We sell radio gear and fittings for model gliders from a catalogue, mostly to club flyers and small aircraft builders. We need a slim digital wing servo that lies on its side in the wing and moves a flap or aileron through a pushrod.

1. Volume is 4,000 a year. Cost to make is at most €40 for a catalogue price of €89, with tooling repaid in the first year.
2. At 7.4 V: 0.82 N m at stall, 0.2 N m continuous and 510°/s unloaded. It must hold 1 kg on an arm of 19 mm reach, supplied with it.
3. Travel is ±60° for pulses of 900 to 2,100 µs.
4. Play at the arm, with the motor held, is at most 0.5°.
5. The case is 10 mm thick. The wing bay is 11.5 mm deep, and the arm may pass through the skin.
6. It fits our wing frame. The opening is 30.4 x 36 mm, with 7 mm free beyond the output face for the arm. M2.5 screws sit 36 mm apart, 4 mm below the output face, with a third on the centreline 35 mm lower. Tabs may be 2.5 mm thick. The lead leaves at one short end, where 4 mm is free before its slot in the frame.
7. The output takes standard 25-tooth, 5 mm servo arms with an M2.5 screw.
8. It runs on 4.8 to 8.4 V from the receiver and draws at most 2 A. The lead is at least 160 mm long, with a three-way JR plug at 2.54 mm pitch.
9. Mass with arm is at most 35 g.
10. It works from -10 to 50 °C in dust and damp air. It needn't survive immersion.
11. A jammed surface mustn't burn it out. Electronics must be reachable with one screwdriver.
12. Our shop and regular suppliers cover moulding, sheet metal, turning, milling, gear cutting (module 0.3 and up), threads from M1.6, printing, casting, heat treatment, plating, anodising and circuit assembly. Standard components are bought in.

The designer's answer:

## What the pushrod asks

One kilogram at 19 mm is 9.81 N x 0.019 m = 0.19 N m, within the 0.2 N m continuous rating. Stall puts 0.82 / 0.019 = 43 N on the rod. The arm has four holes, 3 mm apart, so the innermost lies at 10 mm and sees 82 N with the rod square to the arm. That load sizes the bearings.

## A motor as thick as the case

A 10 x 20 mm brushed coreless motor gives 4.4 mN m at stall and 27,500 rpm. Through 320 : 1, at 90% a stage over five stages:

- Torque: 0.0044 x 320 x 0.59 = 0.83 N m.
- Speed: 27,500 / 320 = 86 rpm, or 515°/s.

There is nothing to spare, so the can must fill the whole 10 mm. It stands upright at the end away from the lead. Its 10.1 mm bore breaks through both broad walls. A window 4.4 mm wide squares off the feather edges to 0.45 mm, and a 0.1 mm label closes it.

## Five stages in 30 mm

| Choice | Taken | Alternative | Why it loses |
|---|---|---|---|
| Motor | 10 mm can, windows | 8.4 mm can behind 0.8 mm walls | Rotor section falls to 0.71, so stall falls to about 0.58 N m |
| Stages | Five | Four | Even 29 : 7 four times gives only 295 : 1, and a 7-tooth pinion on a 1.5 mm pin has a rim under 0.2 mm |
| Gear axes | Two shared pins | One axis per gear | Centres add to 27.6 mm; with motor and output radii that is 37 mm |
| Case | Milled aluminium | Zinc casting | About 13 g of aluminium becomes 33 g, seats still need machining, and 4,000 sets must repay the dies |

The gears shuttle between pin A and pin B, 5.5 mm apart. The stages are 7:27, 8:29, 9:27, 9:27 and 11:28, all at module 0.3. The largest wheels are 8.8 mm across, which leaves 0.5 mm of wall beside their 9 mm recesses. Face widths grow with torque: 0.6, 0.6, 0.9, 2 and 3.25 mm.

## Teeth, pins and play

At stall the steel flanks carry an estimated 2,280 MPa, against about 2,400 MPa for case-hardened 16MnCr5. This calls for hardened steel everywhere except the motor pinion and first wheel, which are brass and will bed in slightly at stall.

Pin B carries the fourth gear. Tooth loads of 208 and 94 N bend it with about 353 N mm. At 1.5 mm diameter that is 1,070 MPa, which a hardened needle roller bears. At 1 mm it would be 3,600 MPa. Pin A carries less and stays at 1 mm.

The last stage dominates play: 0.012 mm of backlash at 4.31 mm radius is 0.16°. All five stages add to 0.27°; pins and journals bring the estimate to 0.49°. So the two slow gears get 0.005 mm of bore play, and the pin holes lie within a 0.024 mm zone from the bearing seats. Each pin is picked from gauges 0.002 mm apart to suit the hardened bores.

## The output end

Two 5 x 8 x 2 mm bearings sit in the cover and one of 2.5 x 7 x 2.5 mm in the deck. The upper pair passes over the 4.98 mm spline, so the cover lifts off.

The last mesh pushes with 0.82 / 0.00395 = 208 N. With the rod in the innermost hole and the arm as supplied, the upper pair sees up to 231 N over the travel, against 240 N static if the two share it equally, which is to be tested. If the user turns the arm so that both forces line up, it is 130 + 136 = 266 N, which is too much. From the next hole it is 236 N. The lower bearing sees up to 120 N, against 129 N.

These sums take the rod as square to the arm. If it keeps its direction while the arm turns 60°, a jam doubles its force. From the innermost hole the lower bearing would then see about 168 N, which is too much; from the outermost it stays near 120 N.

A lug under the output gear meets the ends of a recess at ±75°, beyond the controlled ±60° and inside the potentiometer's ±110°. It bears on about 0.35 x 3.6 mm. At stall that is 231 N / 1.26 mm² = 180 MPa, acceptable for 6061-T6, but a hard blow may dent it.

## Pieces and processes

| Piece | Material | Process and what it asks |
|---|---|---|
| Cover, middle section, lower case | Aluminium 6061-T6 | Milled, the middle section also anodised; rounded inner corners, run-outs at the reamed bearing seats |
| Arm | Aluminium 6061-T6 | Milled and anodised; undercut where the socket broach ends |
| Output shaft | 16MnCr5 | Turned, hobbed, hardened, ground; relief below the spline |
| Four pinions, three wheels | 16MnCr5 | Turned, broached, hobbed, hardened |
| Motor pinion, first wheel | Brass C360 | Turned, broached, hobbed |
| Grommet | TPE | Moulded, with a slide for the lead |
| Labels, insulator | PET film | Die-cut |
| Board | FR4 | Four layers, components reflowed |

Each wheel slips onto the turned-down teeth of its pinion and is bonded. The teeth drive, so the bond only takes up play, and one hobbing pass makes both pinion and key.

Motor, bearings, pins, shims, potentiometer, screws and plug are catalogue goods. With the milled case, they keep tooling small for the cost aim.

## Board, sensor and lead

A flat on the shaft's lower end turns the potentiometer directly, so gear play doesn't hide from the controller. The 15.8 x 11.6 mm board hangs beside the motor from a post on the middle section. Two motor wires, three sensor wires and three lead cores end on it, and none crosses the gears. The 185 mm lead leaves through a grommet trapped at the lower joint.

The controller trims the bridge so that 8.4 V gives the torque of 7.4 V. It turns the bridge off after a second of stall or when pulses stop.

## Assembly and repair

1. Press the lower bearing and pins into the middle section; bond in the motor with its pinion.
2. Fit potentiometer, grommet and board, then solder all eight wires in the open.
3. Stack gears, grease and shims, then the output at mid travel. Pick the top shims for 0.03 mm of float.
4. Fit the cover with its bearings, then the lower case. Four M1.6 x 20 screws hold all three sections, with 4 mm of thread engaged.
5. Add labels, arm and arm screw.

For repair, the labels are peeled off first, since they bridge the lower joint. The four screws then release the lower case, while the cover is held on by hand. No wire ends in it.

## Check against the brief

The changes asked for below aren't yet in the model that follows, and hold up its release.

- **Volume and cost:** not costed; the €40 and the repaid tooling must be worked out from quotes before release. Milling, one gear module and bought pins, shims and bearings serve the aim.
- **Torque and speed:** 0.83 N m and 515°/s by calculation; to be tested. The 1% in hand leaves out losses in lead and bridge and, for the speed, the gears' drag; these must be worked out, and a stronger motor found if they exceed it. Flank margin at stall is thin and there is no clutch, so a hard landing loads the teeth; that shock is still to be calculated.
- **1 kg at 19 mm:** 0.19 N m, within the rating; heating to be tested.
- **Travel:** the stops at ±75° leave room for ±60°; the controller's scale for 900 to 2,100 µs has yet to be set and measured.
- **Play:** missed as a guarantee. The estimate is 0.49° at nominal sizes, so some servos will exceed 0.5°. Some pinions will also need lapping or rejecting for bore fit. Output shafts must be sorted by tooth thickness after hardening and picked until each servo measures 0.5° or less without binding; the grades and the added labour have to be worked out.
- **Thickness:** met for the case, 10 mm and 10.2 mm over labels in an 11.5 mm bay. At one end of travel the arm's tip reaches 19 x sin 23° + 2.3 = 9.7 mm from the middle plane, through the far skin too. The buyer must say if both may be cut; otherwise the arm must be turned and the bearings recalculated.
- **Frame:** met. The body is 30 x 35.7 mm, tabs are 2 mm, the grommet projects 3 mm, and the arm with its screw stands 5.3 mm above the output face. The third hole lies 35.1 mm down; hole clearance takes the 0.1 mm.
- **Arms:** the spline and thread meet the standard. Bearing load limits the choice of hole: where a surface can jam near the ends of travel, only the outermost may be used, with the arm as supplied, and the innermost never with the arm turned toward the lead. The inner three holes must go from the supplied arm, and the buyer be asked if the limit suits other arms.
- **Supply and lead:** 1.7 A at stall, 185 mm and JR plug; running at 4.8 V and current at 8.4 V to be tested. A full-speed reversal can draw nearly twice 1.7 A, over the 2 A allowed, so the controller must ramp it.
- **Mass:** similar servos suggest 27 g, but the pieces add up to about 32 g, under 35 g; to be weighed.
- **Environment:** to be tested. Labels and grommet keep dust out, but the joints and the output shaft have no seals; one for the shaft must be designed. The grease covers -40 to 120 °C.
- **Jam:** cut-off provided; to be tested.
- **Repair:** met with one cross-head driver, but both labels must be renewed.

design.py (build123d, millimetres) builds the pieces and their assembly, and ends with product, the parts list, where each made piece names the folder of its shop programs. Its other words: bodies: what moves as one, the first standing still; joins: how the copies of a body hold; joints: a tree, each at 0 in the pose drawn; couples: gears, screws, belts and cables; cables: drawn only; order: each copy with the way it comes from, and how far; show: about six seconds of the product at work; stands: false if it is held, hung or bolted down; mounted: what a wall, door or bench holds; yearly: how many are made in a year; spec: the ratings, loads, sizes and flows of such a product; drives: what moves each axis; tools: tool points with their payload; tolerances: datums, sizes and fits that matter, by piece. Part 1 of 2:

FILE: design.py
"""Slim digital wing servo, 10 mm thick: milled case in three sections, five spur stages, splined output and arm."""
from math import acos, cos, degrees, pi, radians, sin, tan

from build123d import *


# ---- Case, outside
CASE_L, CASE_W, CASE_R = 30, 10, 0.9
LOWER_H, MIDDLE_H, COVER_H = 18.5, 9.2, 8
EDGE = 0.2  # chamfer on handled edges
LEAD_IN = 0.3  # chamfer where one piece enters another
TAB_REACH, TAB_T, TAB_R, TAB_HOLE, TAB_PITCH, TAB_CHAMFER = 6, 2, 1.5, 3, 36, 0.15
FOOT_W, FOOT_R, FOOT_EDGE, FOOT_HOLE, FOOT_HOLE_UP = 10, 0.8, 0.3, 2.9, 2.6  # the lower tab
SCREW_X, SCREW_Y = 13.5, 3.5
RECESS_R, RECESS_DEPTH = 1.5, 1.2
LABEL_W, LABEL_H, LABEL_R, LABEL_T, LABEL_X, LABEL_UP = 12.3, 25, 0.8, 0.1, -5.55, 3
Z_LOWER_JOINT = TAB_REACH + LOWER_H
Z_JOINT = Z_LOWER_JOINT + MIDDLE_H  # face between middle section and cover: the gear train's heights count from it

# ---- Screws
SCREW_D, SCREW_PITCH, SCREW_L = 1.6, 0.35, 20  # M1.6 is the smallest tap
SCREW_HEAD_D, SCREW_HEAD_H = 2.8, 1.1
SCREW_CLEAR, THREAD_DEPTH, TAP_DRILL_DEPTH, SHORT_SCREW_L = 1.7, 4.6, 6, 3
ARM_THREAD, ARM_PITCH, ARM_THREAD_DEPTH, ARM_DRILL_DEPTH = 2.5, 0.45, 5, 6.2
ARM_SCREW_L, ARM_SCREW_HEAD_D, ARM_SCREW_HEAD_H = 4, 4.5, 0.8  # comes with the servo and holds the arm in use

# ---- Gear train: five spur stages, listed from the motor on, 320 : 1 in all
MODULE, PRESSURE_ANGLE = 0.3, 20  # 0.3 is the finest hob
PINION_TEETH, WHEEL_TEETH = (7, 8, 9, 9, 11), (27, 29, 27, 27, 28)
CENTRES = (5.1, 5.5, 5.5, 5.5, 6)
SHIFTS = (0.55, 0.55, 0.8, 0.8, 0.85)  # of the pinions; each wheel's makes up the centre distance
PINION_D, WHEEL_D = (2.9, 3.25, 3.65, 3.65, 4.3), (8.35, 8.8, 8.45, 8.45, 8.8)  # over the tips, which are topped to keep a land
FACES = (0.6, 0.6, 0.9, 2, 3.25)  # at stall the steel flanks bear 2280 MPa at most, at the rated torque 1130
BACKLASH = (0.02, 0.02, 0.015, 0.012, 0.012)  # of each pair, before hardening; the train is run in
PINION_THINNING = (0.01, 0.01, 0.005, 0.002, 0.002)  # the pinion's share of it, which leaves its tips a land; the wheel gives the rest
AXIS_ZONE = 0.024  # position of the pin holes from the bearing seat, in deck and cover
STUB_D, STUB_LEAD = (2.7, 3.1, 3.1, 3.8), 0.1  # each wheel is keyed on the turned-down teeth of the next pinion
STUB_PLAY, BOND_GAP = 0.004, 0.02  # it slips on, centred by their tips; retaining compound fills the gap at flanks and roots
PINION_PROUD = (0, 0, 0.2, 0)  # the third pinion holds the cover's web off the fourth wheel
PIN_D, PIN_L, PIN_LEAD, PIN_END_ROOM, CHIP_ROOM = (1, 1.5), (7.8, 11.8), 0.15, 0.3, 0.8  # pins A and B
PIN_PRESS, BEARING_PRESS = 0.01, 0.01  # interference on the diameter
PINION_PRESS, PINION_BORE_BAND = 0.015, 0.007  # the motor pinion drives by its fit alone: interference, and how much wider its bore may be
BORE_PLAY, COVER_PLAY, JOURNAL_PLAY = (0.01, 0.01, 0.005, 0.005), 0.002, 0.003  # each pin's gauge is picked to suit the hardened bores
SHIM_D, SHIM_T, END_FLOAT = (1.8, 2.2), 0.15, 0.03  # the top shim of each axis is picked, 0.05 to 0.25, to leave the end float
OUTPUT_X, DECK_Z, MOTOR_Z = 8.7, -4.9, -6.2  # the pins stand level with the motor's face
RATIOS = [wheel / pinion for pinion, wheel in zip(PINION_TEETH, WHEEL_TEETH)]
PIN_X = (OUTPUT_X - CENTRES[4] - CENTRES[3], OUTPUT_X - CENTRES[4])
MOTOR_X = PIN_X[0] - CENTRES[0]
STAGE_GAP = SHIM_T + END_FLOAT
STAGE_Z = [DECK_Z + SHIM_T + sum(FACES[:k]) + k * STAGE_GAP for k in range(len(FACES))]
PINION_L = [FACES[k] + STAGE_GAP + FACES[k + 1] + PINION_PROUD[k] for k in range(4)]
STEP_Z = STAGE_Z[1] - SHIM_T  # the deck under the second gear
WEB_Z, CEILING_Z = (STAGE_Z[k] + PINION_L[k] + STAGE_GAP for k in (2, 3))  # the cover over the third and fourth gears
SHIM_Z = [(STAGE_Z[k] - SHIM_T, STAGE_Z[k + 2] - SHIM_T, top - SHIM_T) for k, top in enumerate((WEB_Z, CEILING_Z))]
DECK_HOLES = [(x, d - PIN_PRESS, mouth) for x, d, mouth in zip(PIN_X, PIN_D, (DECK_Z, STEP_Z))]
COVER_HOLES = [(x, d + COVER_PLAY, mouth, MOTOR_Z + length + PIN_END_ROOM) for x, d, mouth, length in zip(PIN_X, PIN_D, (WEB_Z, CEILING_Z), PIN_L)]

# ---- Output shaft; spline to the 25-tooth, 5 mm servo standard
SPLINE_TEETH, SPLINE_D, SPLINE_ROOT_D, SPLINE_ANGLE, SPLINE_FLOOR = 25, 4.98, 4.5, 60, 0.04
SPLINE_H, SPLINE_CHAMFER = 3.9, 0.3
UPPER_BEARING, LOWER_BEARING = (5, 8, 2), (2.5, 7, 2.5)  # bore, outside, width: two MR85 and a 692X, 240 and 129 N static
SHAFT_D, RELIEF_D, RELIEF_W, JOURNAL_LEAD, OUTPUT_SHIM = 3, 4.4, 0.5, 0.15, (5.1, 5.8)
UPPER_JOURNAL_D, LOWER_JOURNAL_D = UPPER_BEARING[0] - JOURNAL_PLAY, LOWER_BEARING[0] - JOURNAL_PLAY
UPPER_SEAT_D, LOWER_SEAT_D = UPPER_BEARING[1] - BEARING_PRESS, LOWER_BEARING[1] - BEARING_PRESS
UPPER_BEARING_Z, UPPER_SEAT_Z = (CEILING_Z, CEILING_Z + UPPER_BEARING[2]), CEILING_Z + 2 * UPPER_BEARING[2]
LOWER_BEARING_Z, SHAFT_END_Z = -6.7, -8.5
SHOULDER_Z, GEAR_TOP = LOWER_BEARING_Z + LOWER_BEARING[2], STAGE_Z[4] + FACES[4]  # the shaft floats between the inner rings
RELIEF_Z, SHAFT_TOP_Z = UPPER_SEAT_Z - END_FLOAT, COVER_H + SPLINE_H
FLAT_X, FLAT_L = 0.75, 1.5  # one flat drives the potentiometer
LUG_W, LUG_D, LUG_Z = 2.9, 8, -3.9  # four turned-down teeth of the output gear run on downward as the stop lug
TRAVEL, STOP_ANGLE = 60, 75  # each way: by the controller, and until the lug meets the end of its recess

# ---- Arm
ARM_ANGLE = 143
HUB_D, HUB_H, BLADE_T, ARM_TIP_D, ARM_L = 7.8, 4.2, 2.1, 4.6, 19
LINK_HOLE, LINK_PITCH, LINK_HOLES = 1.6, 3, 4
ARM_SOCKET_DEPTH, ARM_SCREW_HOLE, ARM_COUNTERBORE, ARM_COUNTERBORE_DEPTH = 3.1, 2.6, 5.8, 0.55
SOCKET_TIP_D, SOCKET_ROOT_D, SPLINE_PLAY = 4.6, 5.05, 0.008  # a slip fit on the flanks, clear at tips and roots
UNDERCUT_D, UNDERCUT_W = 5.3, 0.5  # the socket's broach runs out into it
ARM_Z = SHAFT_TOP_Z - ARM_SOCKET_DEPTH

# ---- Motor and potentiometer
MOTOR_D, MOTOR_L, MOTOR_SHAFT, MOTOR_SHAFT_L, MOTOR_NOSE, MOTOR_NOSE_H = 10, 20, 1, 4, 3.5, 0.5
MOTOR_CAP_D, MOTOR_CAP_L, MOTOR_TERMINAL_Y = 8.2, 2.3, 1.7  # the brush cap, with two solder pads on its end
MOTOR_PINION_L, MOTOR_PINION_Z, MOTOR_PINION_BORE = 2, -5.5, MOTOR_SHAFT - PINION_PRESS
POT_W, POT_H, POT_R, POT_Z, POT_PLAY = 7, 2.2, 1.5, -7.2, 0.1  # its straight sides key it in its pocket
POT_EAR_W, POT_EAR_T, POT_SCREW_X = 3, 0.8, 3.4
POT_SCREW_Y = (POT_EAR_W - POT_W) / 2
POT_HUB_D, POT_HUB_L, POT_HUB_GRIP = 3.4, 1.5, 0.03  # the thin hub springs oval over the shaft's flat, with about 3 N
POT_TAG_PITCH, POT_TAG_Y, POT_TAG_L = 1.4, -2.4, 0.8

# ---- Case, inside
CHAMBER_W, CHAMBER_X, CHAMBER_LEAD, SHAFT_HOLE = 9, 4, 0.15, 5.2
UPPER_RELIEF_D, UPPER_RELIEF_H, LOWER_RELIEF_D, BEARING_ENTRY_D = 6.6, 0.1, 5.6, 7.35  # the shoulders touch the outer rings only
RUN_OUT_DEPTH, RUN_OUT_W = 0.1, 0.6  # an undercut at the foot of each bearing seat, for its reamer
WHEEL_RECESS_D, PINION_RECESS_D, PIN_RELIEF_D, GEAR_ROOM_Z, STOP_R = (8.7, 9), 6.4, 2.5, -0.3, 0.75
PILOT_X, PILOT_D, PILOT_DEPTH = -8.4, 8.4, 7  # a pilot at the motor end locates the cover, and two lips clock it
LIP_X, LIP_L, LIP_H, LIP_PLAY = 5.7, 2, 1.2, 0.02
MOTOR_BORE, WINDOW_W, WINDOW_DEPTH = 10.1, 4.4, 14.9  # the can is as thick as the case: it shows in a window under each label
BAY_W, BAY_FROM, BAY_END, BAY_R, FLOOR_T = 8.6, -2.2, 12.2, 2.2, 0.8
SPIGOT_Z, SPIGOT_PLAY = -MIDDLE_H - LIP_H, 0.05  # the spigot fills the bay's mouth and locates the lower case
POST_W, POST_T, POST_H, POST_R, POST_ROOM = 3.8, 2.5, 4, 0.3, 2.3  # carries the board

# ---- Board and insulator. The board hangs upright: its x points up, its y toward the motor, its top side to the front
BOARD_FROM, BOARD_TO, BOARD_T, BOARD_R = (-7.4, -7.4), (8.4, 4.2), 0.8, 0.5
BOARD_X, BOARD_Y, BOARD_Z = 3.9, 1.45, SPIGOT_Z - BOARD_TO[0]  # its upper edge lies against the spigot
BOARD_SCREW, LEAD_HOLE, WIRE_HOLE = (6.3, 1.9), 0.8, 0.6
LEAD_PADS = [(7.3 - 1.4 * k, -4 - k) for k in range(3)]  # negative, positive, signal
POT_PADS = [(4.4, -1.2 - POT_TAG_PITCH * k) for k in range(3)]  # 3.3 V, wiper, ground
MOTOR_PADS = [(-6.3, 2 * side) for side in (1, -1)]
POST_X, BOARD_SCREW_Z = BOARD_X - BOARD_SCREW[1], BOARD_Z + BOARD_SCREW[0]
INSULATOR_D, INSULATOR_T = 8, 0.1

# ---- Grommet, lead and plug
CORE_D, WIRE_D, LEAD_DROP = 1.3, 0.5, 2.3  # the lead's middle lies LEAD_DROP under the lower joint
FLANGE_W, FLANGE_H, FLANGE_T, GROMMET_R = 3.7, 6, 1.3, 0.7
NOSE_L, NOSE_ROOT, NOSE_TIP = 1.7, (3.3, 5.3), (2.5, 4.7)
NECK_W, NECK_H, NECK_L, HEEL_W, HEEL_T = 2.6, 5.2, 1, 3.8, 0.9  # the heel lies behind the wall
HEEL_ROOM_W, HEEL_ROOM_R, NECK_SQUEEZE = 4.2, 0.8, 0.1  # a side: the case presses the neck onto the lead
PLUG_L, PLUG_W, PLUG_T, PLUG_PITCH = 14, 7.9, 2.6, 2.54  # JR three-way servo plug
PLUG_GRIP_L, PLUG_GRIP_W, PLUG_KEY, PLUG_CAVITY, PLUG_NOSE, CONTACT_L = 4.7, 8.5, 0.6, 1.7, 0.8, 11
COIL_FROM, COIL_TO, COIL_R, COIL_Y, COIL_FALL, PLUG_X = 48, 73, 6.2, 3, 6, 56  # 185 mm of lead
Z_LEAD = Z_LOWER_JOINT - LEAD_DROP

ON_BASE = (Align.CENTER, Align.CENTER, Align.MIN)
SCREW_PLACES = [(sx * SCREW_X, sy * SCREW_Y) for sx in (-1, 1) for sy in (-1, 1)]


def polar(radius, angle):
    return radius * cos(radians(angle)), radius * sin(radians(angle))


def level(z):
    return Plane.XY.offset(z)


def drill_point(diameter):
    return diameter / 2 / tan(radians(59))


def pilot_for(diameter):
    """The stock drill that leaves about 0.07 a side for the sizing broach."""
    return round(20 * (diameter - 0.14)) / 20


def rim(part, z, diameter):
    """The round edges of that diameter at that height."""
    circles = part.edges().filter_by(GeomType.CIRCLE).filter_by_position(Axis.Z, z - 0.001, z + 0.001)
    return circles.filter_by(lambda edge: abs(2 * edge.radius - diameter) < 0.001)


def involute(angle):
    return tan(angle) - angle


def tooth_outline(teeth, shift, backlash, tip_d, turn=0, root_gap=0):
    """Involute spur teeth, the first one centred on the angle turn."""
    pressure = radians(PRESSURE_ANGLE)
    pitch_r, tip_r = MODULE * teeth / 2, tip_d / 2
    base_r, root_r = pitch_r * cos(pressure), pitch_r + MODULE * (shift - 1.25) + root_gap
    thickness = MODULE * (pi / 2 + 2 * shift * tan(pressure)) - backlash
    foot_r = max(root_r, base_r)
    flank = [foot_r + (tip_r - foot_r) * (k / 5) ** 1.5 for k in range(6)]

    def half(r):
        return degrees(thickness / 2 / pitch_r + involute(pressure) - involute(acos(base_r / max(r, base_r))))

    with BuildSketch(mode=Mode.PRIVATE) as outline:
        with BuildLine():
            for k in range(teeth):
                here, ahead = turn + 360 * k / teeth, turn + 360 * (k + 1) / teeth
                for side in (-1, 1):
                    Spline(*[polar(r, here + side * half(r)) for r in flank])
                    if foot_r > root_r:
                        Line(*[polar(r, here + side * half(r)) for r in (root_r, foot_r)])
                ThreePointArc(*[polar(tip_r, here + side * half(tip_r)) for side in (-1, 0, 1)])
                ThreePointArc(*[polar(root_r, a) for a in (here + half(root_r), (here + ahead) / 2, ahead - half(root_r))])
        make_face()
    return outline.sketch


def spline_groove(k, turn, inner_d, outer_d, play=0):
    """The four corners of the spline's k-th vee groove between two diameters."""
    middle = turn + 360 * (k + 0.5) / SPLINE_TEETH
    corners = ((outer_d / 2, -1), (inner_d / 2, -1), (inner_d / 2, 1), (outer_d / 2, 1))

    def half(r):
        return (SPLINE_FLOOR - play) / 2 + (r - SPLINE_ROOT_D / 2) * tan(radians(SPLINE_ANGLE / 2))

    return [polar(r, middle + side * degrees(half(r) / r)) for r, side in corners]


def arm_socket_points():
    return [p for k in range(SPLINE_TEETH) for p in spline_groove(k, 0, SOCKET_TIP_D, SOCKET_ROOT_D, SPLINE_PLAY)]


def pinion_teeth(stage):
    return PINION_TEETH[stage], SHIFTS[stage], PINION_THINNING[stage]


def wheel_teeth(stage):
    both, pressure = PINION_TEETH[stage] + WHEEL_TEETH[stage], radians(PRESSURE_ANGLE)
    working = acos(MODULE * both / 2 * cos(pressure) / CENTRES[stage])
    shifts = both * (involute(working) - involute(pressure)) / 2 / tan(pressure)
    return WHEEL_TEETH[stage], round(shifts - SHIFTS[stage], 3), round(BACKLASH[stage] - PINION_THINNING[stage], 3)


def stub_outline(k):
    """The k-th wheel's bore: the teeth of its pinion's stub, with room for the bond."""
    teeth, shift, backlash = pinion_teeth(k + 1)
    return tooth_outline(teeth, shift, backlash - 2 * BOND_GAP, STUB_D[k] + STUB_PLAY, root_gap=BOND_GAP)


# ---------------------------------------------------------------- case
def cover_outline():
    with BuildSketch(mode=Mode.PRIVATE) as outline:
        RectangleRounded(CASE_L, CASE_W, CASE_R)
        Rectangle(CASE_L + 2 * TAB_REACH, TAB_T)
    return outline.sketch


def chamber_outline(from_x):
    with BuildSketch(mode=Mode.PRIVATE) as outline:
        with Locations(((from_x + OUTPUT_X) / 2, 0)):
            SlotCenterToCenter(OUTPUT_X - from_x, CHAMBER_W)
    return outline.sketch


def stop_outline():
    """What the stop lug sweeps, about the output's axis."""
    apex_x = -LUG_W / 2 / sin(radians(STOP_ANGLE))
    lean_x, lean_y = polar(CASE_W, STOP_ANGLE)
    with BuildSketch(mode=Mode.PRIVATE) as outline:
        Circle(CHAMBER_W / 2)
        Polygon((apex_x, 0), (apex_x + lean_x, -lean_y), (CASE_W, 0), (apex_x + lean_x, lean_y), align=None, mode=Mode.INTERSECT)
    return outline.sketch


def bay_outline(inset=0):
    with BuildSketch(mode=Mode.PRIVATE) as outline:
        with Locations(((BAY_FROM + BAY_END) / 2, 0)):
            RectangleRounded(BAY_END - BAY_FROM - 2 * inset, BAY_W - 2 * inset, BAY_R - inset)
    return outline.sketch


def pot_outline(play=0):
    """About the output's axis: round toward the cable, square toward the motor."""
    with BuildSketch(mode=Mode.PRIVATE) as outline:
        Circle((POT_W + play) / 2)
        with BuildSketch(mode=Mode.PRIVATE) as square:
            Rectangle((POT_W + play) / 2, POT_W + play, align=(Align.MAX, Align.CENTER))
            fillet(square.vertices().group_by(Axis.X)[0], POT_R)
        add(square.sketch)
    return outline.sketch


def ear_outline(play=0):
    """The potentiometer's ear, about the output's axis."""
    with BuildSketch(mode=Mode.PRIVATE) as outline:
        with Locations(((POT_SCREW_X - OUTPUT_X) / 2, POT_SCREW_Y)):
            SlotCenterToCenter(OUTPUT_X - POT_SCREW_X, POT_EAR_W + play)
    return outline.sketch


def make_gear_cover():
    """Origin: the middle of its joint face."""
    with BuildPart() as cover:
        extrude(cover_outline(), COVER_H)
        with BuildSketch(level(COVER_H)):  # recesses for the screw heads
            with GridLocations(CASE_L, CASE_W, 2, 2):
                RectangleRounded(4 * RECESS_R, 4 * RECESS_R, RECESS_R)
        extrude(amount=-RECESS_DEPTH, mode=Mode.SUBTRACT)
        chamfer(cover.faces().sort_by(Axis.Z)[-1].edges(), EDGE)
        with BuildSketch(Plane.XZ):  # the tabs' round corners and holes
            with Locations((0, COVER_H / 2)):
                RectangleRounded(CASE_L + 2 * TAB_REACH, COVER_H, TAB_R)
        extrude(amount=CASE_W, both=True, mode=Mode.INTERSECT)
        for side in (-1, 1):
            with Locations(Plane((0, side * TAB_T / 2, COVER_H / 2), x_dir=(1, 0, 0), z_dir=(0, side, 0))):
                with GridLocations(TAB_PITCH, 0, 2, 1):
                    CounterSinkHole(TAB_HOLE / 2, TAB_HOLE / 2 + TAB_CHAMFER, TAB_T, 90)
        extrude(chamber_outline(PIN_X[0]), WEB_Z, mode=Mode.SUBTRACT)  # room over the third gear and the fourth wheel
        with Locations((PILOT_X, 0)):  # takes the pilot
            Cylinder(PILOT_D / 2, PILOT_DEPTH, align=ON_BASE, mode=Mode.SUBTRACT)
        extrude(chamber_outline(CHAMBER_X), CEILING_Z, mode=Mode.SUBTRACT)  # chamber of the last stage
        chamfer(cover.faces().sort_by(Axis.Z)[0].inner_wires()[0].edges(), CHAMBER_LEAD)
        for x, diameter, mouth, floor in COVER_HOLES:  # each pilot runs on past the broach, to take its chips
            with Locations(Plane((x, 0, mouth), z_dir=(0, 0, -1))):
                CounterSinkHole(diameter / 2, diameter / 2 + PIN_LEAD, floor - mouth, 90)
            with Locations((x, 0, mouth)):
                Cylinder(pilot_for(diameter) / 2, floor + CHIP_ROOM - mouth, align=ON_BASE, mode=Mode.SUBTRACT)
        with Locations((OUTPUT_X, 0, CEILING_Z)):  # seat of both upper bearings
            Cylinder(UPPER_SEAT_D / 2, UPPER_SEAT_Z - CEILING_Z, align=ON_BASE, mode=Mode.SUBTRACT)
            Cylinder(UPPER_RELIEF_D / 2, UPPER_SEAT_Z - CEILING_Z + UPPER_RELIEF_H, align=ON_BASE, mode=Mode.SUBTRACT)
            Hole(SHAFT_HOLE / 2)
        with Locations((OUTPUT_X, 0, UPPER_SEAT_Z - RUN_OUT_W)):
            Cylinder(UPPER_SEAT_D / 2 + RUN_OUT_DEPTH, RUN_OUT_W, align=ON_BASE, mode=Mode.SUBTRACT)
        chamfer(rim(cover, CEILING_Z, UPPER_SEAT_D), LEAD_IN)
        with Locations(*SCREW_PLACES):
            Hole(SCREW_CLEAR / 2)
    return cover.part


def make_middle_section():
    """Origin: the middle of its upper joint face."""
    underside = level(SPIGOT_Z)
    with BuildPart() as middle:
        with BuildSketch():
            RectangleRounded(CASE_L, CASE_W, CASE_R)
        extrude(amount=-MIDDLE_H)
        with BuildSketch():  # pilot and lips for the cover
            with Locations((PILOT_X, 0)):
                Circle(PILOT_D / 2 - LIP_PLAY)
            with Locations((LIP_X, 0)):
                Rectangle(LIP_L, CHAMBER_W - 2 * LIP_PLAY)
        extrude(amount=LIP_H)
        tops = middle.edges().group_by(Axis.Z)[-1]
        chamfer(tops.filter_by(GeomType.CIRCLE) + tops.filter_by(Axis.X), LEAD_IN)
        extrude(level(-MIDDLE_H) * bay_outline(SPIGOT_PLAY), -LIP_H)  # spigot for the lower case
        chamfer(middle.edges().group_by(Axis.Z)[0], LEAD_IN)
        with BuildSketch(underside):  # its chamfer stops short of the post
            add(bay_outline(SPIGOT_PLAY))
            with Locations((POST_X, BAY_W / 2)):
                Rectangle(POST_W + 2 * POST_ROOM, 2 * BAY_R, mode=Mode.INTERSECT)
        extrude(amount=LIP_H)
        with BuildSketch(underside):  # post for the board
            with Locations((POST_X, BOARD_Y + POST_T / 2)):
                RectangleRounded(POST_W, POST_T, POST_R)
        extrude(amount=-POST_H)
        with Locations(Plane((POST_X, BOARD_Y, BOARD_SCREW_Z), z_dir=(0, -1, 0))):
            Hole(SCREW_D / 2, POST_T)
        for x, diameter, floor in ((MOTOR_X, PINION_RECESS_D, DECK_Z), *zip(PIN_X, WHEEL_RECESS_D, (DECK_Z, STEP_Z)),
                                   (OUTPUT_X, CHAMBER_W, GEAR_ROOM_Z), (OUTPUT_X, BEARING_ENTRY_D, STEP_Z)):
            with Locations((x, 0, floor)):
                Cylinder(diameter / 2, MIDDLE_H, align=ON_BASE, mode=Mode.SUBTRACT)
        with BuildSketch(level(STEP_Z).shift_origin((OUTPUT_X, 0, STEP_Z))) as sweep:  # recess whose ends stop the lug
            add(stop_outline())
            fillet(sweep.vertices().filter_by(lambda corner: abs(corner.Y) > LUG_W), STOP_R)
        extrude(amount=GEAR_ROOM_Z - STEP_Z, mode=Mode.SUBTRACT)
        with Locations((OUTPUT_X, 0, STEP_Z)):
            CounterSinkHole(LOWER_SEAT_D / 2, LOWER_SEAT_D / 2 + JOURNAL_LEAD, STEP_Z - LOWER_BEARING_Z, 90)
            Hole(LOWER_RELIEF_D / 2, STEP_Z - POT_Z)
        with Locations((OUTPUT_X, 0, LOWER_BEARING_Z)):
            Cylinder(LOWER_SEAT_D / 2 + RUN_OUT_DEPTH, RUN_OUT_W, align=ON_BASE, mode=Mode.SUBTRACT)
        for x, diameter, mouth in DECK_HOLES:  # the pilots go through, for the broach's chips; pin A stops on the motor, pin B on the step
            with Locations((x, 0, mouth)):
                CounterSinkHole(diameter / 2, diameter / 2 + PIN_LEAD, mouth - MOTOR_Z, 90)
                Hole(pilot_for(diameter) / 2, mouth - POT_Z)
        with BuildSketch(underside):  # motor bore, windows and the way out of pin A's hole
            with Locations((MOTOR_X, 0)):
                Circle(MOTOR_BORE / 2)
                Rectangle(WINDOW_W, 2 * CASE_W)
            with Locations((PIN_X[0], 0)):
                Circle(PIN_RELIEF_D / 2)
        extrude(amount=MOTOR_Z - SPIGOT_Z, mode=Mode.SUBTRACT)
        with Locations((MOTOR_X, 0, -MIDDLE_H)):
            Cone(MOTOR_BORE / 2 + LEAD_IN, MOTOR_BORE / 2, LEAD_IN, align=ON_BASE, mode=Mode.SUBTRACT)
        with Locations(Plane((MOTOR_X, 0, MOTOR_Z), z_dir=(0, 0, -1))):  # pilot for the motor's nose
            CounterSinkHole(MOTOR_NOSE / 2, MOTOR_NOSE / 2 + PIN_LEAD, DECK_Z - MOTOR_Z, 90)
        with BuildSketch(underside.shift_origin((OUTPUT_X, 0, SPIGOT_Z))):  # the potentiometer's pocket, open to pin B's hole
            add(pot_outline(POT_PLAY))
            add(ear_outline(POT_PLAY))
            with Locations((PIN_X[1] - OUTPUT_X, 0)):
                Circle(PIN_RELIEF_D / 2)
        extrude(amount=POT_Z - SPIGOT_Z, mode=Mode.SUBTRACT)
        with Locations((POT_SCREW_X, POT_SCREW_Y, STEP_Z)):
            Hole(SCREW_D / 2, STEP_Z - POT_Z)
        with BuildSketch(underside):  # seat for the grommet's neck and heel
            with Locations((OUTPUT_X, 0)):
                Rectangle(CASE_L / 2, NECK_W, align=(Align.MIN, Align.CENTER))
                RectangleRounded(CASE_L / 2 - NECK_L - OUTPUT_X, HEEL_ROOM_W, HEEL_ROOM_R, align=(Align.MIN, Align.CENTER))
        extrude(amount=LIP_H + NECK_H / 2 - LEAD_DROP, mode=Mode.SUBTRACT)
        with Locations(*SCREW_PLACES):
            Hole(SCREW_CLEAR / 2)
    return middle.part


def make_lower_case():
    """Origin: the middle of its joint face."""
    with BuildPart() as lower:
        with BuildSketch():
            RectangleRounded(CASE_L, CASE_W, CASE_R)
        extrude(amount=-LOWER_H)
        chamfer(lower.edges().group_by(Axis.Z)[0], EDGE)
        with BuildSketch(level(-LOWER_H)):  # lower tab
            RectangleRounded(FOOT_W, TAB_T, FOOT_EDGE)
        extrude(amount=-TAB_REACH)
        with BuildSketch(Plane.XZ):
            RectangleRounded(FOOT_W, 2 * Z_LOWER_JOINT, FOOT_R)
            Rectangle(CASE_L, 2 * LOWER_H)
            with Locations((0, FOOT_HOLE_UP - Z_LOWER_JOINT)):
                Circle(FOOT_HOLE / 2, mode=Mode.SUBTRACT)
        extrude(amount=CASE_W, both=True, mode=Mode.INTERSECT)
        extrude(bay_outline(), FLOOR_T - LOWER_H, mode=Mode.SUBTRACT)  # board bay
        chamfer(lower.faces().sort_by(Axis.Z)[-1].inner_wires()[0].edges(), LEAD_IN)
        with Locations((MOTOR_X, 0)):  # motor bore
            CounterSinkHole(MOTOR_BORE / 2, MOTOR_BORE / 2 + LEAD_IN, WINDOW_DEPTH, 90)
            Box(WINDOW_W, 2 * CASE_W, 2 * WINDOW_DEPTH, mode=Mode.SUBTRACT)
        with BuildSketch():  # room for the brush cap, and the way of the motor's wires
            with Locations((MOTOR_X, 0)):
                Circle(BAY_W / 2)
                Rectangle(-MOTOR_X, WINDOW_W, align=(Align.MIN, Align.CENTER))
        extrude(amount=FLOOR_T - LOWER_H, mode=Mode.SUBTRACT)
        with BuildSketch():  # notch for the grommet's neck, and room for its heel
            with Locations((OUTPUT_X, 0)):
                Rectangle(CASE_L / 2, NECK_W, align=(Align.MIN, Align.CENTER))
                RectangleRounded(CASE_L / 2 - NECK_L - OUTPUT_X, HEEL_ROOM_W, HEEL_ROOM_R, align=(Align.MIN, Align.CENTER))
        extrude(amount=-LEAD_DROP - NECK_H / 2, mode=Mode.SUBTRACT)
        with BuildSketch(Plane.YZ.offset(BAY_END)):  # lead-in of the notch, behind the grommet's flange
            Trapezoid(NECK_W + 2 * LEAD_IN, LEAD_IN, 45, rotation=180, align=(Align.CENTER, Align.MIN))
        extrude(amount=CASE_L / 2 - BAY_END, mode=Mode.SUBTRACT)
        with Locations(*SCREW_PLACES):
            Hole(SCREW_D / 2, THREAD_DEPTH)
            Hole((SCREW_D - SCREW_PITCH) / 2, TAP_DRILL_DEPTH)
    return lower.part


# ---------------------------------------------------------------- gears
def make_motor_pinion():
    with BuildPart() as pinion:
        extrude(tooth_outline(*pinion_teeth(0), PINION_D[0]), MOTOR_PINION_L)
        with Locations(Plane.XY.reverse()):
            CounterSinkHole(MOTOR_PINION_BORE / 2, MOTOR_PINION_BORE / 2 + PIN_LEAD, MOTOR_PINION_L, 90)
    return pinion.part


def pinion_blank(k):
    """Half section of the k-th compound gear's pinion before hobbing; its wheel stops on the shoulder."""
    tip_r, stub_r = PINION_D[k + 1] / 2, STUB_D[k] / 2
    return [(stub_r - STUB_LEAD, 0), (stub_r, STUB_LEAD), (stub_r, FACES[k]), (tip_r, FACES[k]), (tip_r, PINION_L[k])]


def compound_pinion(k):
    bore_r, beyond = (PIN_D[k % 2] + BORE_PLAY[k]) / 2, PINION_D[k + 1]
    with BuildPart() as pinion:
        extrude(tooth_outline(*pinion_teeth(k + 1), PINION_D[k + 1]), PINION_L[k])
        with BuildSketch(Plane.XZ):  # turns the stub down and leaves the bore
            Polygon((bore_r, 0), *pinion_blank(k)[:3], (beyond, FACES[k]), (beyond, PINION_L[k]), (bore_r, PINION_L[k]), align=None)
        revolve(axis=Axis.Z, mode=Mode.INTERSECT)
    return pinion.part


def make_first_pinion():
    return compound_pinion(0)


def make_second_pinion():
    return compound_pinion(1)


def make_third_pinion():
    return compound_pinion(2)


def make_fourth_pinion():
    return compound_pinion(3)


def compound_wheel(k):
    with BuildPart() as wheel:
        extrude(tooth_outline(*wheel_teeth(k), WHEEL_D[k]), FACES[k])
        extrude(stub_outline(k), FACES[k], mode=Mode.SUBTRACT)
    return wheel.part


def make_first_wheel():
    return compound_wheel(0)


def make_second_wheel():
    return compound_wheel(1)


def make_third_wheel():
    return compound_wheel(2)


def make_fourth_wheel():
    return compound_wheel(3)


def make_output_shaft():
    """Origin: on its axis, level with the joint under the cover."""
    small_r, big_r, spline_r = LOWER_JOURNAL_D / 2, UPPER_JOURNAL_D / 2, SPLINE_D / 2
    spline_z = RELIEF_Z + RELIEF_W
    with BuildPart() as shaft:
        extrude(level(LUG_Z) * tooth_outline(*wheel_teeth(4), WHEEL_D[4], 180 / WHEEL_TEETH[4]), GEAR_TOP - LUG_Z)
        with BuildSketch(level(LUG_Z)):  # leaves the stop lug under the gear
            Circle(WHEEL_D[4])
            Rectangle(WHEEL_D[4], LUG_W, align=(Align.MIN, Align.CENTER), mode=Mode.SUBTRACT)
        extrude(amount=STAGE_Z[4] - LUG_Z, mode=Mode.SUBTRACT)
        with BuildSketch(level(LUG_Z)):
            Circle(WHEEL_D[4])
            Circle(LUG_D / 2, mode=Mode.SUBTRACT)
        extrude(amount=STAGE_Z[4] - LUG_Z, mode=Mode.SUBTRACT)
        with BuildSketch(Plane.XZ):
            Polygon((0, SHAFT_END_Z), (small_r - LEAD_IN, SHAFT_END_Z), (small_r, SHAFT_END_Z + LEAD_IN),
                    (small_r, SHOULDER_Z), (SHAFT_D / 2, SHOULDER_Z), (SHAFT_D / 2, GEAR_TOP), (big_r, GEAR_TOP),
                    (big_r, RELIEF_Z), (RELIEF_D / 2, RELIEF_Z), (RELIEF_D / 2, spline_z), (spline_r, spline_z),
                    (spline_r, SHAFT_TOP_Z - SPLINE_CHAMFER), (spline_r - SPLINE_CHAMFER, SHAFT_TOP_Z), (0, SHAFT_TOP_Z), align=None)
        revolve(axis=Axis.Z)
        with BuildSketch(level(spline_z)):
            for k in range(SPLINE_TEETH):
                Polygon(*reversed(spline_groove(k, ARM_ANGLE, SPLINE_ROOT_D, SHAFT_HOLE)), align=None)
        extrude(amount=SHAFT_TOP_Z - spline_z, dir=(0, 0, 1), mode=Mode.SUBTRACT)
        with Locations((0, 0, SHAFT_TOP_Z)):
            CounterSinkHole(ARM_THREAD / 2, ARM_THREAD / 2 + JOURNAL_LEAD, ARM_THREAD_DEPTH, 90)
            Hole((ARM_THREAD - ARM_PITCH) / 2, ARM_DRILL_DEPTH)
        with Locations((FLAT_X, 0, SHAFT_END_Z)):  # the flat, on the lug's side
            Box(SHAFT_D, SHAFT_D, FLAT_L, align=(Align.MIN, Align.CENTER, Align.MIN), mode=Mode.SUBTRACT)
    return shaft.part


# ---------------------------------------------------------------- arm, grommet, films, board
def arm_outline():
    lean = degrees(acos((HUB_D - ARM_TIP_D) / 2 / ARM_L))
    (hub_x, hub_y), (tip_x, tip_y) = polar(HUB_D / 2, lean), polar(ARM_TIP_D / 2, lean)
    with BuildSketch(mode=Mode.PRIVATE) as outline:
        with BuildLine():
            ThreePointArc((hub_x, hub_y), (-HUB_D / 2, 0), (hub_x, -hub_y))
            Line((hub_x, -hub_y), (ARM_L + tip_x, -tip_y))
            ThreePointArc((ARM_L + tip_x, -tip_y), (ARM_L + ARM_TIP_D / 2, 0), (ARM_L + tip_x, tip_y))
            Line((ARM_L + tip_x, tip_y), (hub_x, hub_y))
        make_face()
    return outline.sketch


def make_arm():
    """Origin: the middle of the hub's lower face; the blade points along +x."""
    with BuildPart() as arm:
        extrude(level(HUB_H - BLADE_T) * arm_outline(), BLADE_T)
        Cylinder(HUB_D / 2, HUB_H - BLADE_T, align=ON_BASE)
        with Locations((0, 0, HUB_H)):
            CounterBoreHole(ARM_SCREW_HOLE / 2, ARM_COUNTERBORE / 2, ARM_COUNTERBORE_DEPTH)
        chamfer(arm.faces().sort_by(Axis.Z)[-1].edges(), EDGE)
        with Locations(*[(ARM_L - k * LINK_PITCH, 0) for k in range(LINK_HOLES)]):
            Hole(LINK_HOLE / 2)
        with BuildSketch():  # 25-tooth socket
            Polygon(*arm_socket_points(), align=None)
        extrude(amount=ARM_SOCKET_DEPTH, mode=Mode.SUBTRACT)
        with Locations((0, 0, ARM_SOCKET_DEPTH - UNDERCUT_W)):
            Cylinder(UNDERCUT_D / 2, UNDERCUT_W, align=ON_BASE, mode=Mode.SUBTRACT)
        Cone(UNDERCUT_D / 2, SPLINE_ROOT_D / 2, (UNDERCUT_D - SPLINE_ROOT_D) / 2, align=ON_BASE, mode=Mode.SUBTRACT)
    return arm.part


def make_grommet():
    """Origin: where the lead passes the case's end face; the nose points along +x."""
    with BuildPart() as grommet:
        with BuildSketch(Plane.YZ):
            RectangleRounded(FLANGE_W, FLANGE_H, GROMMET_R)
        extrude(amount=FLANGE_T)
        for x, size in ((FLANGE_T, NOSE_ROOT), (FLANGE_T + NOSE_L, NOSE_TIP)):
            with BuildSketch(Plane.YZ.offset(x)):
                RectangleRounded(*size, GROMMET_R)
        loft()
        with BuildSketch(level(-NECK_H / 2 - NECK_SQUEEZE)):  # neck and heel
            Rectangle(NECK_L, NECK_W + 2 * NECK_SQUEEZE, align=(Align.MAX, Align.CENTER))
            with Locations((-NECK_L - HEEL_T / 2, 0)):
                SlotOverall(HEEL_W, HEEL_T, rotation=90)
        extrude(amount=NECK_H + 2 * NECK_SQUEEZE)
        with BuildSketch(Plane.YZ):
            SlotOverall(3 * CORE_D, CORE_D, rotation=90)
        extrude(amount=FLANGE_H, both=True, mode=Mode.SUBTRACT)
    return grommet.part


def make_label():
    """Plain black film that closes a motor window."""
    with BuildPart() as label:
        with BuildSketch():
            RectangleRounded(LABEL_W, LABEL_H, LABEL_R)
        extrude(amount=LABEL_T)
    return label.part


def make_insulator():
    """Film between the motor's solder pads and the case."""
    with BuildPart() as film:
        Cylinder(INSULATOR_D / 2, INSULATOR_T, align=ON_BASE)
    return film.part


def make_board():
    with BuildPart() as board:
        with BuildSketch():
            with Locations(BOARD_FROM):
                RectangleRounded(BOARD_TO[0] - BOARD_FROM[0], BOARD_TO[1] - BOARD_FROM[1], BOARD_R, align=(Align.MIN, Align.MIN))
            for places, diameter in (([BOARD_SCREW], SCREW_CLEAR), (LEAD_PADS, LEAD_HOLE), (POT_PADS + MOTOR_PADS, WIRE_HOLE)):
                with Locations(*places):
                    Circle(diameter / 2, mode=Mode.SUBTRACT)
        extrude(amount=BOARD_T)
    return board.part


# ---------------------------------------------------------------- bought parts
def make_motor():
    """Origin: the middle of its front face."""
    with BuildPart() as can:
        with Locations((0, 0, MOTOR_CAP_L - MOTOR_L)):
            Cylinder(MOTOR_D / 2, MOTOR_L - MOTOR_CAP_L, align=ON_BASE)
        chamfer(can.edges().filter_by(GeomType.CIRCLE), LEAD_IN)
        with Locations((0, 0, 0.1 - MOTOR_L)):
            Cylinder(MOTOR_CAP_D / 2, MOTOR_CAP_L, align=ON_BASE)
        chamfer(can.edges().group_by(Axis.Z)[0], LEAD_IN)
        with Locations(*[(0, side * MOTOR_TERMINAL_Y, -MOTOR_L) for side in (-1, 1)]):  # solder pads
            Box(2, 1, 0.1, align=ON_BASE)
        Cylinder(MOTOR_NOSE / 2 - 0.005, MOTOR_NOSE_H, align=ON_BASE)
        chamfer(can.edges().group_by(Axis.Z)[-1], 0.15)
        with Locations((0, 0, MOTOR_NOSE_H)):
            Hole(MOTOR_SHAFT / 2 + 0.03, MOTOR_L - 1.5)
        with Locations((0, 0, 4 - MOTOR_L)):  # room of the winding, ahead of the brushes
            Cylinder(MOTOR_D / 2 - 0.6, MOTOR_L - 5, align=ON_BASE, mode=Mode.SUBTRACT)
    return can.part


def make_motor_rotor():
    with BuildPart() as rotor:
        with Locations((0, 0, 2.1 - MOTOR_L)):
            Cylinder(MOTOR_SHAFT / 2, MOTOR_L - 2.1 + MOTOR_SHAFT_L, align=ON_BASE)
        chamfer(rotor.edges().group_by(Axis.Z)[-1], 0.1)
        with Locations((0, 0, 4.1 - MOTOR_L)):
            Cylinder(MOTOR_D / 2 - 0.8, MOTOR_L - 5.2, align=ON_BASE)
    return rotor.part


def make_potentiometer():
    """Origin: on its axis, in its front face."""
    with BuildPart() as body:
        extrude(pot_outline(), -POT_H)
        extrude(ear_outline(), -POT_EAR_T)
        chamfer(body.edges().group_by(Axis.Z)[-1], LEAD_IN)
        with Locations((POT_SCREW_X - OUTPUT_X, POT_SCREW_Y)):
            Hole(SCREW_CLEAR / 2)
        Hole(POT_HUB_D / 2 + POT_PLAY, POT_HUB_L)  # the hub floats, and follows the shaft
        with Locations((0, 0, -POT_HUB_L - 0.4)):  # room of the wiper
            Cylinder(POT_W / 2 - 0.6, 0.45, align=ON_BASE, mode=Mode.SUBTRACT)
        with Locations(*[(-k * POT_TAG_PITCH, POT_TAG_Y, -POT_H - POT_TAG_L) for k in range(3)]):  # solder tags
            Box(0.6, 0.3, POT_TAG_L, align=ON_BASE)
    return body.part


def make_potentiometer_wiper():
    with BuildPart() as wiper:
        with Locations((0, 0, -POT_HUB_L - 0.35)):
            Cylinder(POT_W / 2 - 0.8, 0.35, align=ON_BASE)
            Cylinder(POT_HUB_D / 2, POT_HUB_L + 0.35, align=ON_BASE)
        with BuildSketch():  # D-shaped socket
            Circle(LOWER_BEARING[0] / 2)
            with Locations((FLAT_X - POT_HUB_GRIP, 0)):
                Rectangle(POT_HUB_D, POT_HUB_D, align=(Align.MIN, Align.CENTER), mode=Mode.SUBTRACT)
        extrude(amount=-POT_HUB_L, mode=Mode.SUBTRACT)
        chamfer(wiper.faces().sort_by(Axis.Z)[-1].inner_wires()[0].edges(), LEAD_IN)
    return wiper.part


def inner_ring(bore, outside, width):
    with BuildPart() as ring:
        Cylinder(bore / 2 + 0.14 * (outside - bore), width, align=ON_BASE)
        Hole(bore / 2)
        chamfer(rim(ring, 0, bore) + rim(ring, width, bore), 0.08)
    return ring.part


def outer_ring(bore, outside, width):
    """With the balls and their cage as one recessed band."""
    section = outside - bore
    with BuildPart() as ring:
        Cylinder(outside / 2, width, align=ON_BASE)
        chamfer(ring.edges().filter_by(GeomType.CIRCLE), 0.08)
        Hole(bore / 2 + 0.14 * section + 0.03)
        with Locations((0, 0, 0), (0, 0, width)):
            Cylinder(outside / 2 - 0.14 * section, 0.4, mode=Mode.SUBTRACT)
    return ring.part


def make_upper_inner_ring():
    return inner_ring(*UPPER_BEARING)


def make_upper_outer_ring():
    return outer_ring(*UPPER_BEARING)


def make_lower_inner_ring():
    return inner_ring(*LOWER_BEARING)


def make_lower_outer_ring():
    return outer_ring(*LOWER_BEARING)


def plain_pin(diameter, length):
    with BuildPart() as pin:
        Cylinder(diameter / 2, length, align=ON_BASE)
        fillet(pin.edges().filter_by(GeomType.CIRCLE), PIN_LEAD)
    return pin.part


def make_thin_pin():
    return plain_pin(PIN_D[0], PIN_L[0])


def make_thick_pin():
    return plain_pin(PIN_D[1], PIN_L[1])


def shim_ring(bore, outside):
    with BuildPart() as shim:
        Cylinder(outside / 2, SHIM_T, align=ON_BASE)
        Hole(bore / 2)
    return shim.part


def make_small_shim():
    return shim_ring(PIN_D[0] + 0.05, SHIM_D[0])


def make_large_shim():
    return shim_ring(PIN_D[1] + 0.05, SHIM_D[1])


def make_output_shim():
    return shim_ring(*OUTPUT_SHIM)


def pan_screw(diameter, length, head_d, head_h, crown_r, recess_r):
    with BuildPart() as screw:
        Cylinder(head_d / 2, head_h, align=ON_BASE)
        fillet(screw.edges().group_by(Axis.Z)[-1], crown_r)
        fillet(screw.edges().group_by(Axis.Z)[0], 0.15)
        with Locations((0, 0, -length)):
            Cylinder(diameter / 2, length, align=ON_BASE)
        chamfer(screw.edges().group_by(Axis.Z)[0], EDGE)
        for plane in (Plane.XZ, Plane.YZ):  # cross recess, size 0
            with BuildSketch(plane):
                Polygon((-0.3, head_h - recess_r), (0.3, head_h - recess_r), (recess_r, head_h), (-recess_r, head_h), align=None)
            extrude(amount=0.2, both=True, mode=Mode.SUBTRACT)
    return screw.part


def make_case_screw():
    return pan_screw(SCREW_D, SCREW_L, SCREW_HEAD_D, SCREW_HEAD_H, 0.6, 0.9)


def make_short_screw():
    return pan_screw(SCREW_D, SHORT_SCREW_L, SCREW_HEAD_D, SCREW_HEAD_H, 0.6, 0.9)


def make_arm_screw():
    return pan_screw(ARM_THREAD, ARM_SCREW_L, ARM_SCREW_HEAD_D, ARM_SCREW_HEAD_H, 0.4, 1.2)


def make_plug():
    """Origin: the middle of the face where the lead enters; the mouth points along +x."""
    along = (Align.MIN, Align.CENTER, Align.CENTER)
    with BuildPart() as plug:
        Box(PLUG_L, PLUG_W, PLUG_T, align=along)
        chamfer(plug.edges().filter_by(Axis.X).group_by(Axis.Z)[0], PLUG_KEY)  # keys it in the receiver
        Box(PLUG_GRIP_L, PLUG_GRIP_W, PLUG_T, align=along)
        with GridLocations(0, PLUG_PITCH, 1, 3):
            Box(PLUG_L - PLUG_NOSE, PLUG_CAVITY, PLUG_CAVITY, align=along, mode=Mode.SUBTRACT)
            Box(PLUG_L, 1, 1, align=along, mode=Mode.SUBTRACT)
            with Locations((PLUG_L / 2, 0, PLUG_T / 2)):  # latch window
                Box(2.6, PLUG_CAVITY, PLUG_T / 2, align=along, mode=Mode.SUBTRACT)
    return plug.part


def make_plug_contact():
    with BuildPart() as contact:
        with BuildSketch(Plane.YZ):
            Rectangle(PLUG_CAVITY, PLUG_CAVITY)
            Rectangle(CORE_D, CORE_D, mode=Mode.SUBTRACT)
        extrude(amount=CONTACT_L)
    return contact.part


# ---------------------------------------------------------------- wiring
def on_board(pad, z):
    """Where a point of the board lies in the servo."""
    return [BOARD_X - pad[1], BOARD_Y - z, Z_JOINT + BOARD_Z + pad[0]]


def cable(diameter, finish, way):
    return {"d": diameter, "finish": finish, "through": [["case", point, direction] for point, direction in way]}


UP, DOWN, OUT = [0, 0, 1], [0, 0, -1], [1, 0, 0]

def lead_core(k):
    """Core k (negative, positive, signal): from its pad through the grommet and round a loose coil to its contact."""
    pad, heel_x = on_board(LEAD_PADS[k], BOARD_T + CORE_D / 2), CASE_L / 2 - NECK_L - HEEL_T
    z = Z_LEAD + (1 - k) * CORE_D
    run, rise = heel_x - pad[0], z - pad[2]
    way = [(pad, [run ** 2 - rise ** 2, 0, 2 * run * rise]), ([heel_x, 0, z], OUT),  # one arc, flat on the board
           ([CASE_L / 2 + FLANGE_T + NOSE_L + 1, 0, z], OUT), ([COIL_FROM, COIL_Y, z], OUT)]
    for turn, (x, side) in enumerate(((COIL_TO, 1), (COIL_FROM, -1), (COIL_TO, 1))):
        for angle in (-90, 0, 90):
            (dx, dy), (tx, ty) = polar(side * COIL_R, angle), polar(side, angle + 90)
            fall = COIL_FALL * (turn + 0.6 + angle / 540)
            way.append(([x + dx, COIL_Y - COIL_R - dy, z - fall], [tx, -ty, -COIL_FALL / (COIL_TO - COIL_FROM + pi * COIL_R)]))
    socket_y = COIL_Y - 2 * COIL_R + (1 - k) * PLUG_PITCH
    return way + [([PLUG_X - depth, socket_y, PLUG_T / 2], [-1, 0, 0]) for depth in (0, PLUG_GRIP_L)]


def motor_wire(k):
    """From a solder pad along the floor to the board, one wire on each of its sides."""
    side, z = (-1, 1)[k], Z_JOINT + MOTOR_Z - MOTOR_L - WIRE_D / 2
    pad = on_board(MOTOR_PADS[k], (BOARD_T + WIRE_D / 2, -WIRE_D / 2)[k])
    return [([MOTOR_X, side * MOTOR_TERMINAL_Y, z], OUT), ([BAY_FROM, pad[1], z], OUT), (pad, [2, 0, 1])]


def sensor_wire(k):
    tag = [OUTPUT_X + (k - 2) * POT_TAG_PITCH, POT_TAG_Y, Z_JOINT + POT_Z - POT_H - POT_TAG_L]
    return [(tag, DOWN), (on_board(POT_PADS[k], BOARD_T), [0, 1, 0])]


if __name__ == "__main__":
    def at(x, z, turn=0):
        return Location((x, 0, Z_JOINT + z), (0, 0, turn))

    screw, label, contact = make_case_screw(), make_label(), make_plug_contact()
    small_shim, large_shim, short_screw = make_small_shim(), make_large_shim(), make_short_screw()
    upper_outer_ring, upper_inner_ring = make_upper_outer_ring(), make_upper_inner_ring()
    board_place = Location(Plane(on_board((0, 0), 0), x_dir=UP, z_dir=(0, -1, 0)))
    plug_place = Location((PLUG_X, COIL_Y - 2 * COIL_R, PLUG_T / 2), (0, 0, 180))
    label_z = TAB_REACH + LABEL_UP + LABEL_H / 2
    assembly = Compound(children=[
        at(0, 0) * make_middle_section(),  # Middle section-1
        at(0, 0) * make_gear_cover(),  # Gear cover-1
        at(0, -MIDDLE_H) * make_lower_case(),  # Lower case-1
        *[Location((x, y, Z_JOINT + COVER_H - RECESS_DEPTH), (0, 0, 25)) * screw for x, y in SCREW_PLACES],  # Case screw
        *[Location((LABEL_X, side * CASE_W / 2, label_z), (-90 * side, 0, 0)) * label for side in (-1, 1)],  # Label
        at(MOTOR_X, MOTOR_Z) * make_motor(),  # Motor-1
        at(MOTOR_X, MOTOR_Z) * make_motor_rotor(),  # Motor rotor-1
        at(MOTOR_X, MOTOR_PINION_Z) * make_motor_pinion(),  # Motor pinion-1
        at(PIN_X[0], MOTOR_Z) * make_thin_pin(),  # Thin pin-1
        at(PIN_X[1], MOTOR_Z) * make_thick_pin(),  # Thick pin-1
        *[at(PIN_X[0], z) * small_shim for z in SHIM_Z[0]],  # Small shim
        *[at(PIN_X[1], z) * large_shim for z in SHIM_Z[1]],  # Large shim
        at(PIN_X[0], STAGE_Z[0]) * make_first_wheel(),  # First wheel-1
        at(PIN_X[0], STAGE_Z[0]) * make_first_pinion(),  # First pinion-1
        at(PIN_X[1], STAGE_Z[1]) * make_second_wheel(),  # Second wheel-1
        at(PIN_X[1], STAGE_Z[1]) * make_second_pinion(),  # Second pinion-1
        at(PIN_X[0], STAGE_Z[2]) * make_third_wheel(),  # Third wheel-1
        at(PIN_X[0], STAGE_Z[2]) * make_third_pinion(),  # Third pinion-1
        at(PIN_X[1], STAGE_Z[3]) * make_fourth_wheel(),  # Fourth wheel-1
        at(PIN_X[1], STAGE_Z[3]) * make_fourth_pinion(),  # Fourth pinion-1
        at(OUTPUT_X, 0) * make_output_shaft(),  # Output shaft-1
        at(OUTPUT_X, GEAR_TOP) * make_output_shim(),  # Output shim-1
        *[at(OUTPUT_X, z) * upper_outer_ring for z in UPPER_BEARING_Z],  # Upper outer ring
        *[at(OUTPUT_X, z) * upper_inner_ring for z in UPPER_BEARING_Z],  # Upper inner ring
        at(OUTPUT_X, LOWER_BEARING_Z) * make_lower_outer_ring(),  # Lower outer ring-1
        at(OUTPUT_X, LOWER_BEARING_Z) * make_lower_inner_ring(),  # Lower inner ring-1
        at(OUTPUT_X, ARM_Z, ARM_ANGLE) * make_arm(),  # Arm-1
        at(OUTPUT_X, ARM_Z + HUB_H - ARM_COUNTERBORE_DEPTH) * make_arm_screw(),  # Arm screw-1
        at(OUTPUT_X, POT_Z) * make_potentiometer(),  # Potentiometer-1
        at(OUTPUT_X, POT_Z) * make_potentiometer_wiper(),  # Potentiometer wiper-1
        Location((POT_SCREW_X, POT_SCREW_Y, Z_JOINT + POT_Z - POT_EAR_T), (180, 0, 0)) * short_screw,  # Short screw-1
        board_place * make_board(),  # Board-1
        board_place * Location((*BOARD_SCREW, BOARD_T)) * short_screw,  # Short screw-2
        Location((MOTOR_X, 0, TAB_REACH + FLOOR_T)) * make_insulator(),  # Insulator-1
        Location((CASE_L / 2, 0, Z_LEAD)) * make_grommet(),  # Grommet-1
        plug_place * make_plug(),  # Plug-1
        *[plug_place * Location((PLUG_L - PLUG_NOSE - CONTACT_L, k * PLUG_PITCH, 0)) * contact for k in (-1, 0, 1)],  # Plug contact
    ])

ALUMINIUM, BRASS, GEAR_STEEL = "aluminium 6061-T6", "brass C360", "case-hardening steel 16MnCr5"
MOTOR = "coreless motor 10 x 20 with brush cap 8.2, shaft 1, 7.4 V, 27500 rpm, 4.4 mN m and 1.7 A at stall"
POTENTIOMETER = "servo potentiometer 7 x 2.2 with screw ear, 5k linear, 220 degrees, springy hub for a 2.5 D shaft"
UPPER, LOWER = "ball bearing MR85 P5 5 x 8 x 2, greased", "ball bearing 692X P5 2.5 x 7 x 2.5, greased"
PLUG = "servo lead plug JR, 3 crimp contacts at 2.54 mm, 3 A"
GEARS = {"first gear": ("First wheel-1", "First pinion-1"), "second gear": ("Second wheel-1", "Second pinion-1"),
         "third gear": ("Third wheel-1", "Third pinion-1"), "fourth gear": ("Fourth wheel-1", "Fourth pinion-1")}
SHIMS = ("Small shim-1", "Large shim-1", "Small shim-2", "Large shim-2")  # under the four gears
UPPER_BEARINGS = [[f"Upper outer ring-{k}", f"Upper inner ring-{k}"] for k in (1, 2)]


def made(folder, material, finish):
    return {"folder": folder, "material": material, "finish": finish}


def bought(name, material, finish, grams):
    return {"bought": name, "material": material, "finish": finish, "grams": grams}


def thread(male, diameter, pitch, start, length, way=DOWN):
    return {"male": male, "d": diameter, "pitch": pitch, "from": start, "to": [at + length * step for at, step in zip(start, way)]}


def bought_screw(diameter, pitch, length, head, grams):
    name = f"miniature pan head screw M{diameter} x {length}, head {head[0]} x {head[1]}, cross recess PH0, with locking patch"
    return {**bought(name, "steel, nickel plated", "nickel", grams), "threads": [thread(True, diameter, pitch, [0, 0, 0], length)]}


def hinge(name, x):
    return {"name": name, "type": "hinge", "on": "case", "moves": name, "at": [x, 0, Z_JOINT], "axis": UP}


def gear_axes(*bores):
    """The bearing seat and the holes of pins A and B, each as (x, diameter, z); the joint face and the first two are the datums."""
    walls = [[x + diameter / 2, 0, z] for x, diameter, z in bores]
    return {"datums": [[CASE_L / 2 - CASE_R, 0, 0], *walls[:2]],
            "features": [{"at": wall, "position": AXIS_ZONE} for wall in walls]}


def put(copies, way=UP, travel=15):
    return {"put": copies, "from": way, "travel": travel}


def group(name, first, *steps):
    return {"group": name, "steps": [{"put": first}, *steps]}


product = {
    "name": "Slim digital wing servo",
    "yearly": 4000,
    "pieces": {
        "Gear cover": made("gear_cover", ALUMINIUM, "aluminium"),
        "Middle section": {**made("middle_section", ALUMINIUM, "#3fa572 anodised aluminium"),
                           "threads": [thread(False, SCREW_D, SCREW_PITCH, [POT_SCREW_X, POT_SCREW_Y, POT_Z], STEP_Z - POT_Z, UP),
                                       thread(False, SCREW_D, SCREW_PITCH, [POST_X, BOARD_Y, BOARD_SCREW_Z], POST_T, [0, 1, 0])]},
        "Lower case": {**made("lower_case", ALUMINIUM, "aluminium"),
                       "threads": [thread(False, SCREW_D, SCREW_PITCH, [x, y, 0], THREAD_DEPTH) for x, y in SCREW_PLACES]},
        "Arm": made("arm", ALUMINIUM, "#1f9150 anodised aluminium"),
        "Output shaft": {**made("output_shaft", GEAR_STEEL, "nickel"),
                         "threads": [thread(False, ARM_THREAD, ARM_PITCH, [0, 0, SHAFT_TOP_Z], ARM_THREAD_DEPTH)]},
        "Motor pinion": made("motor_pinion", BRASS, "brass"),
        "First wheel": made("first_wheel", BRASS, "brass"),
        "Second wheel": made("second_wheel", GEAR_STEEL, "blackened steel"),
        "Third wheel": made("third_wheel", GEAR_STEEL, "blackened steel"),
        "Fourth wheel": made("fourth_wheel", GEAR_STEEL, "blackened steel"),
        "First pinion": made("first_pinion", GEAR_STEEL, "blackened steel"),
        "Second pinion": made("second_pinion", GEAR_STEEL, "blackened steel"),
        "Third pinion": made("third_pinion", GEAR_STEEL, "blackened steel"),
        "Fourth pinion": made("fourth_pinion", GEAR_STEEL, "blackened steel"),
        "Board": made("board", "FR4", "green"),
        "Grommet": made("grommet", "TPE", "black rubber"),
        "Label": made("label", "PET", "black plastic"),
        "Insulator": made("insulator", "PET", "#c9861a plastic"),
        "Motor": bought(MOTOR, "steel, nickel plated", "nickel", 6.4),
        "Motor rotor": bought(MOTOR, "copper winding on a steel shaft", "copper", 1),
        "Potentiometer": bought(POTENTIOMETER, "PBT", "black plastic", 0.2),
        "Potentiometer wiper": bought(POTENTIOMETER, "acetal (POM)", "white plastic", 0.03),
        "Upper outer ring": bought(UPPER, "bearing steel 100Cr6", "steel", 0.2),
        "Upper inner ring": bought(UPPER, "bearing steel 100Cr6", "steel", 0.1),
        "Lower outer ring": bought(LOWER, "bearing steel 100Cr6", "steel", 0.3),
        "Lower inner ring": bought(LOWER, "bearing steel 100Cr6", "steel", 0.1),
        "Thin pin": bought("needle roller 1 x 7.8, hardened and lapped, gauges of 0.002, DIN 5402", "bearing steel 100Cr6", "steel", 0.05),
        "Thick pin": bought("needle roller 1.5 x 11.8, hardened and lapped, gauges of 0.002, DIN 5402", "bearing steel 100Cr6", "steel", 0.16),
        "Small shim": bought("shim washer 1.05 x 1.8 x 0.15, steel", "spring steel", "steel", 0.002),
        "Large shim": bought("shim washer 1.55 x 2.2 x 0.15, steel", "spring steel", "steel", 0.002),
        "Output shim": bought("shim washer 5.1 x 5.8 x 0.15, steel", "spring steel", "steel", 0.007),
        "Case screw": bought_screw(SCREW_D, SCREW_PITCH, SCREW_L, (SCREW_HEAD_D, SCREW_HEAD_H), 0.3),
        "Short screw": bought_screw(SCREW_D, SCREW_PITCH, SHORT_SCREW_L, (SCREW_HEAD_D, SCREW_HEAD_H), 0.08),
        "Arm screw": bought_screw(ARM_THREAD, ARM_PITCH, ARM_SCREW_L, (ARM_SCREW_HEAD_D, ARM_SCREW_HEAD_H), 0.2),
        "Plug": bought(PLUG, "PA6", "black plastic", 0.2),
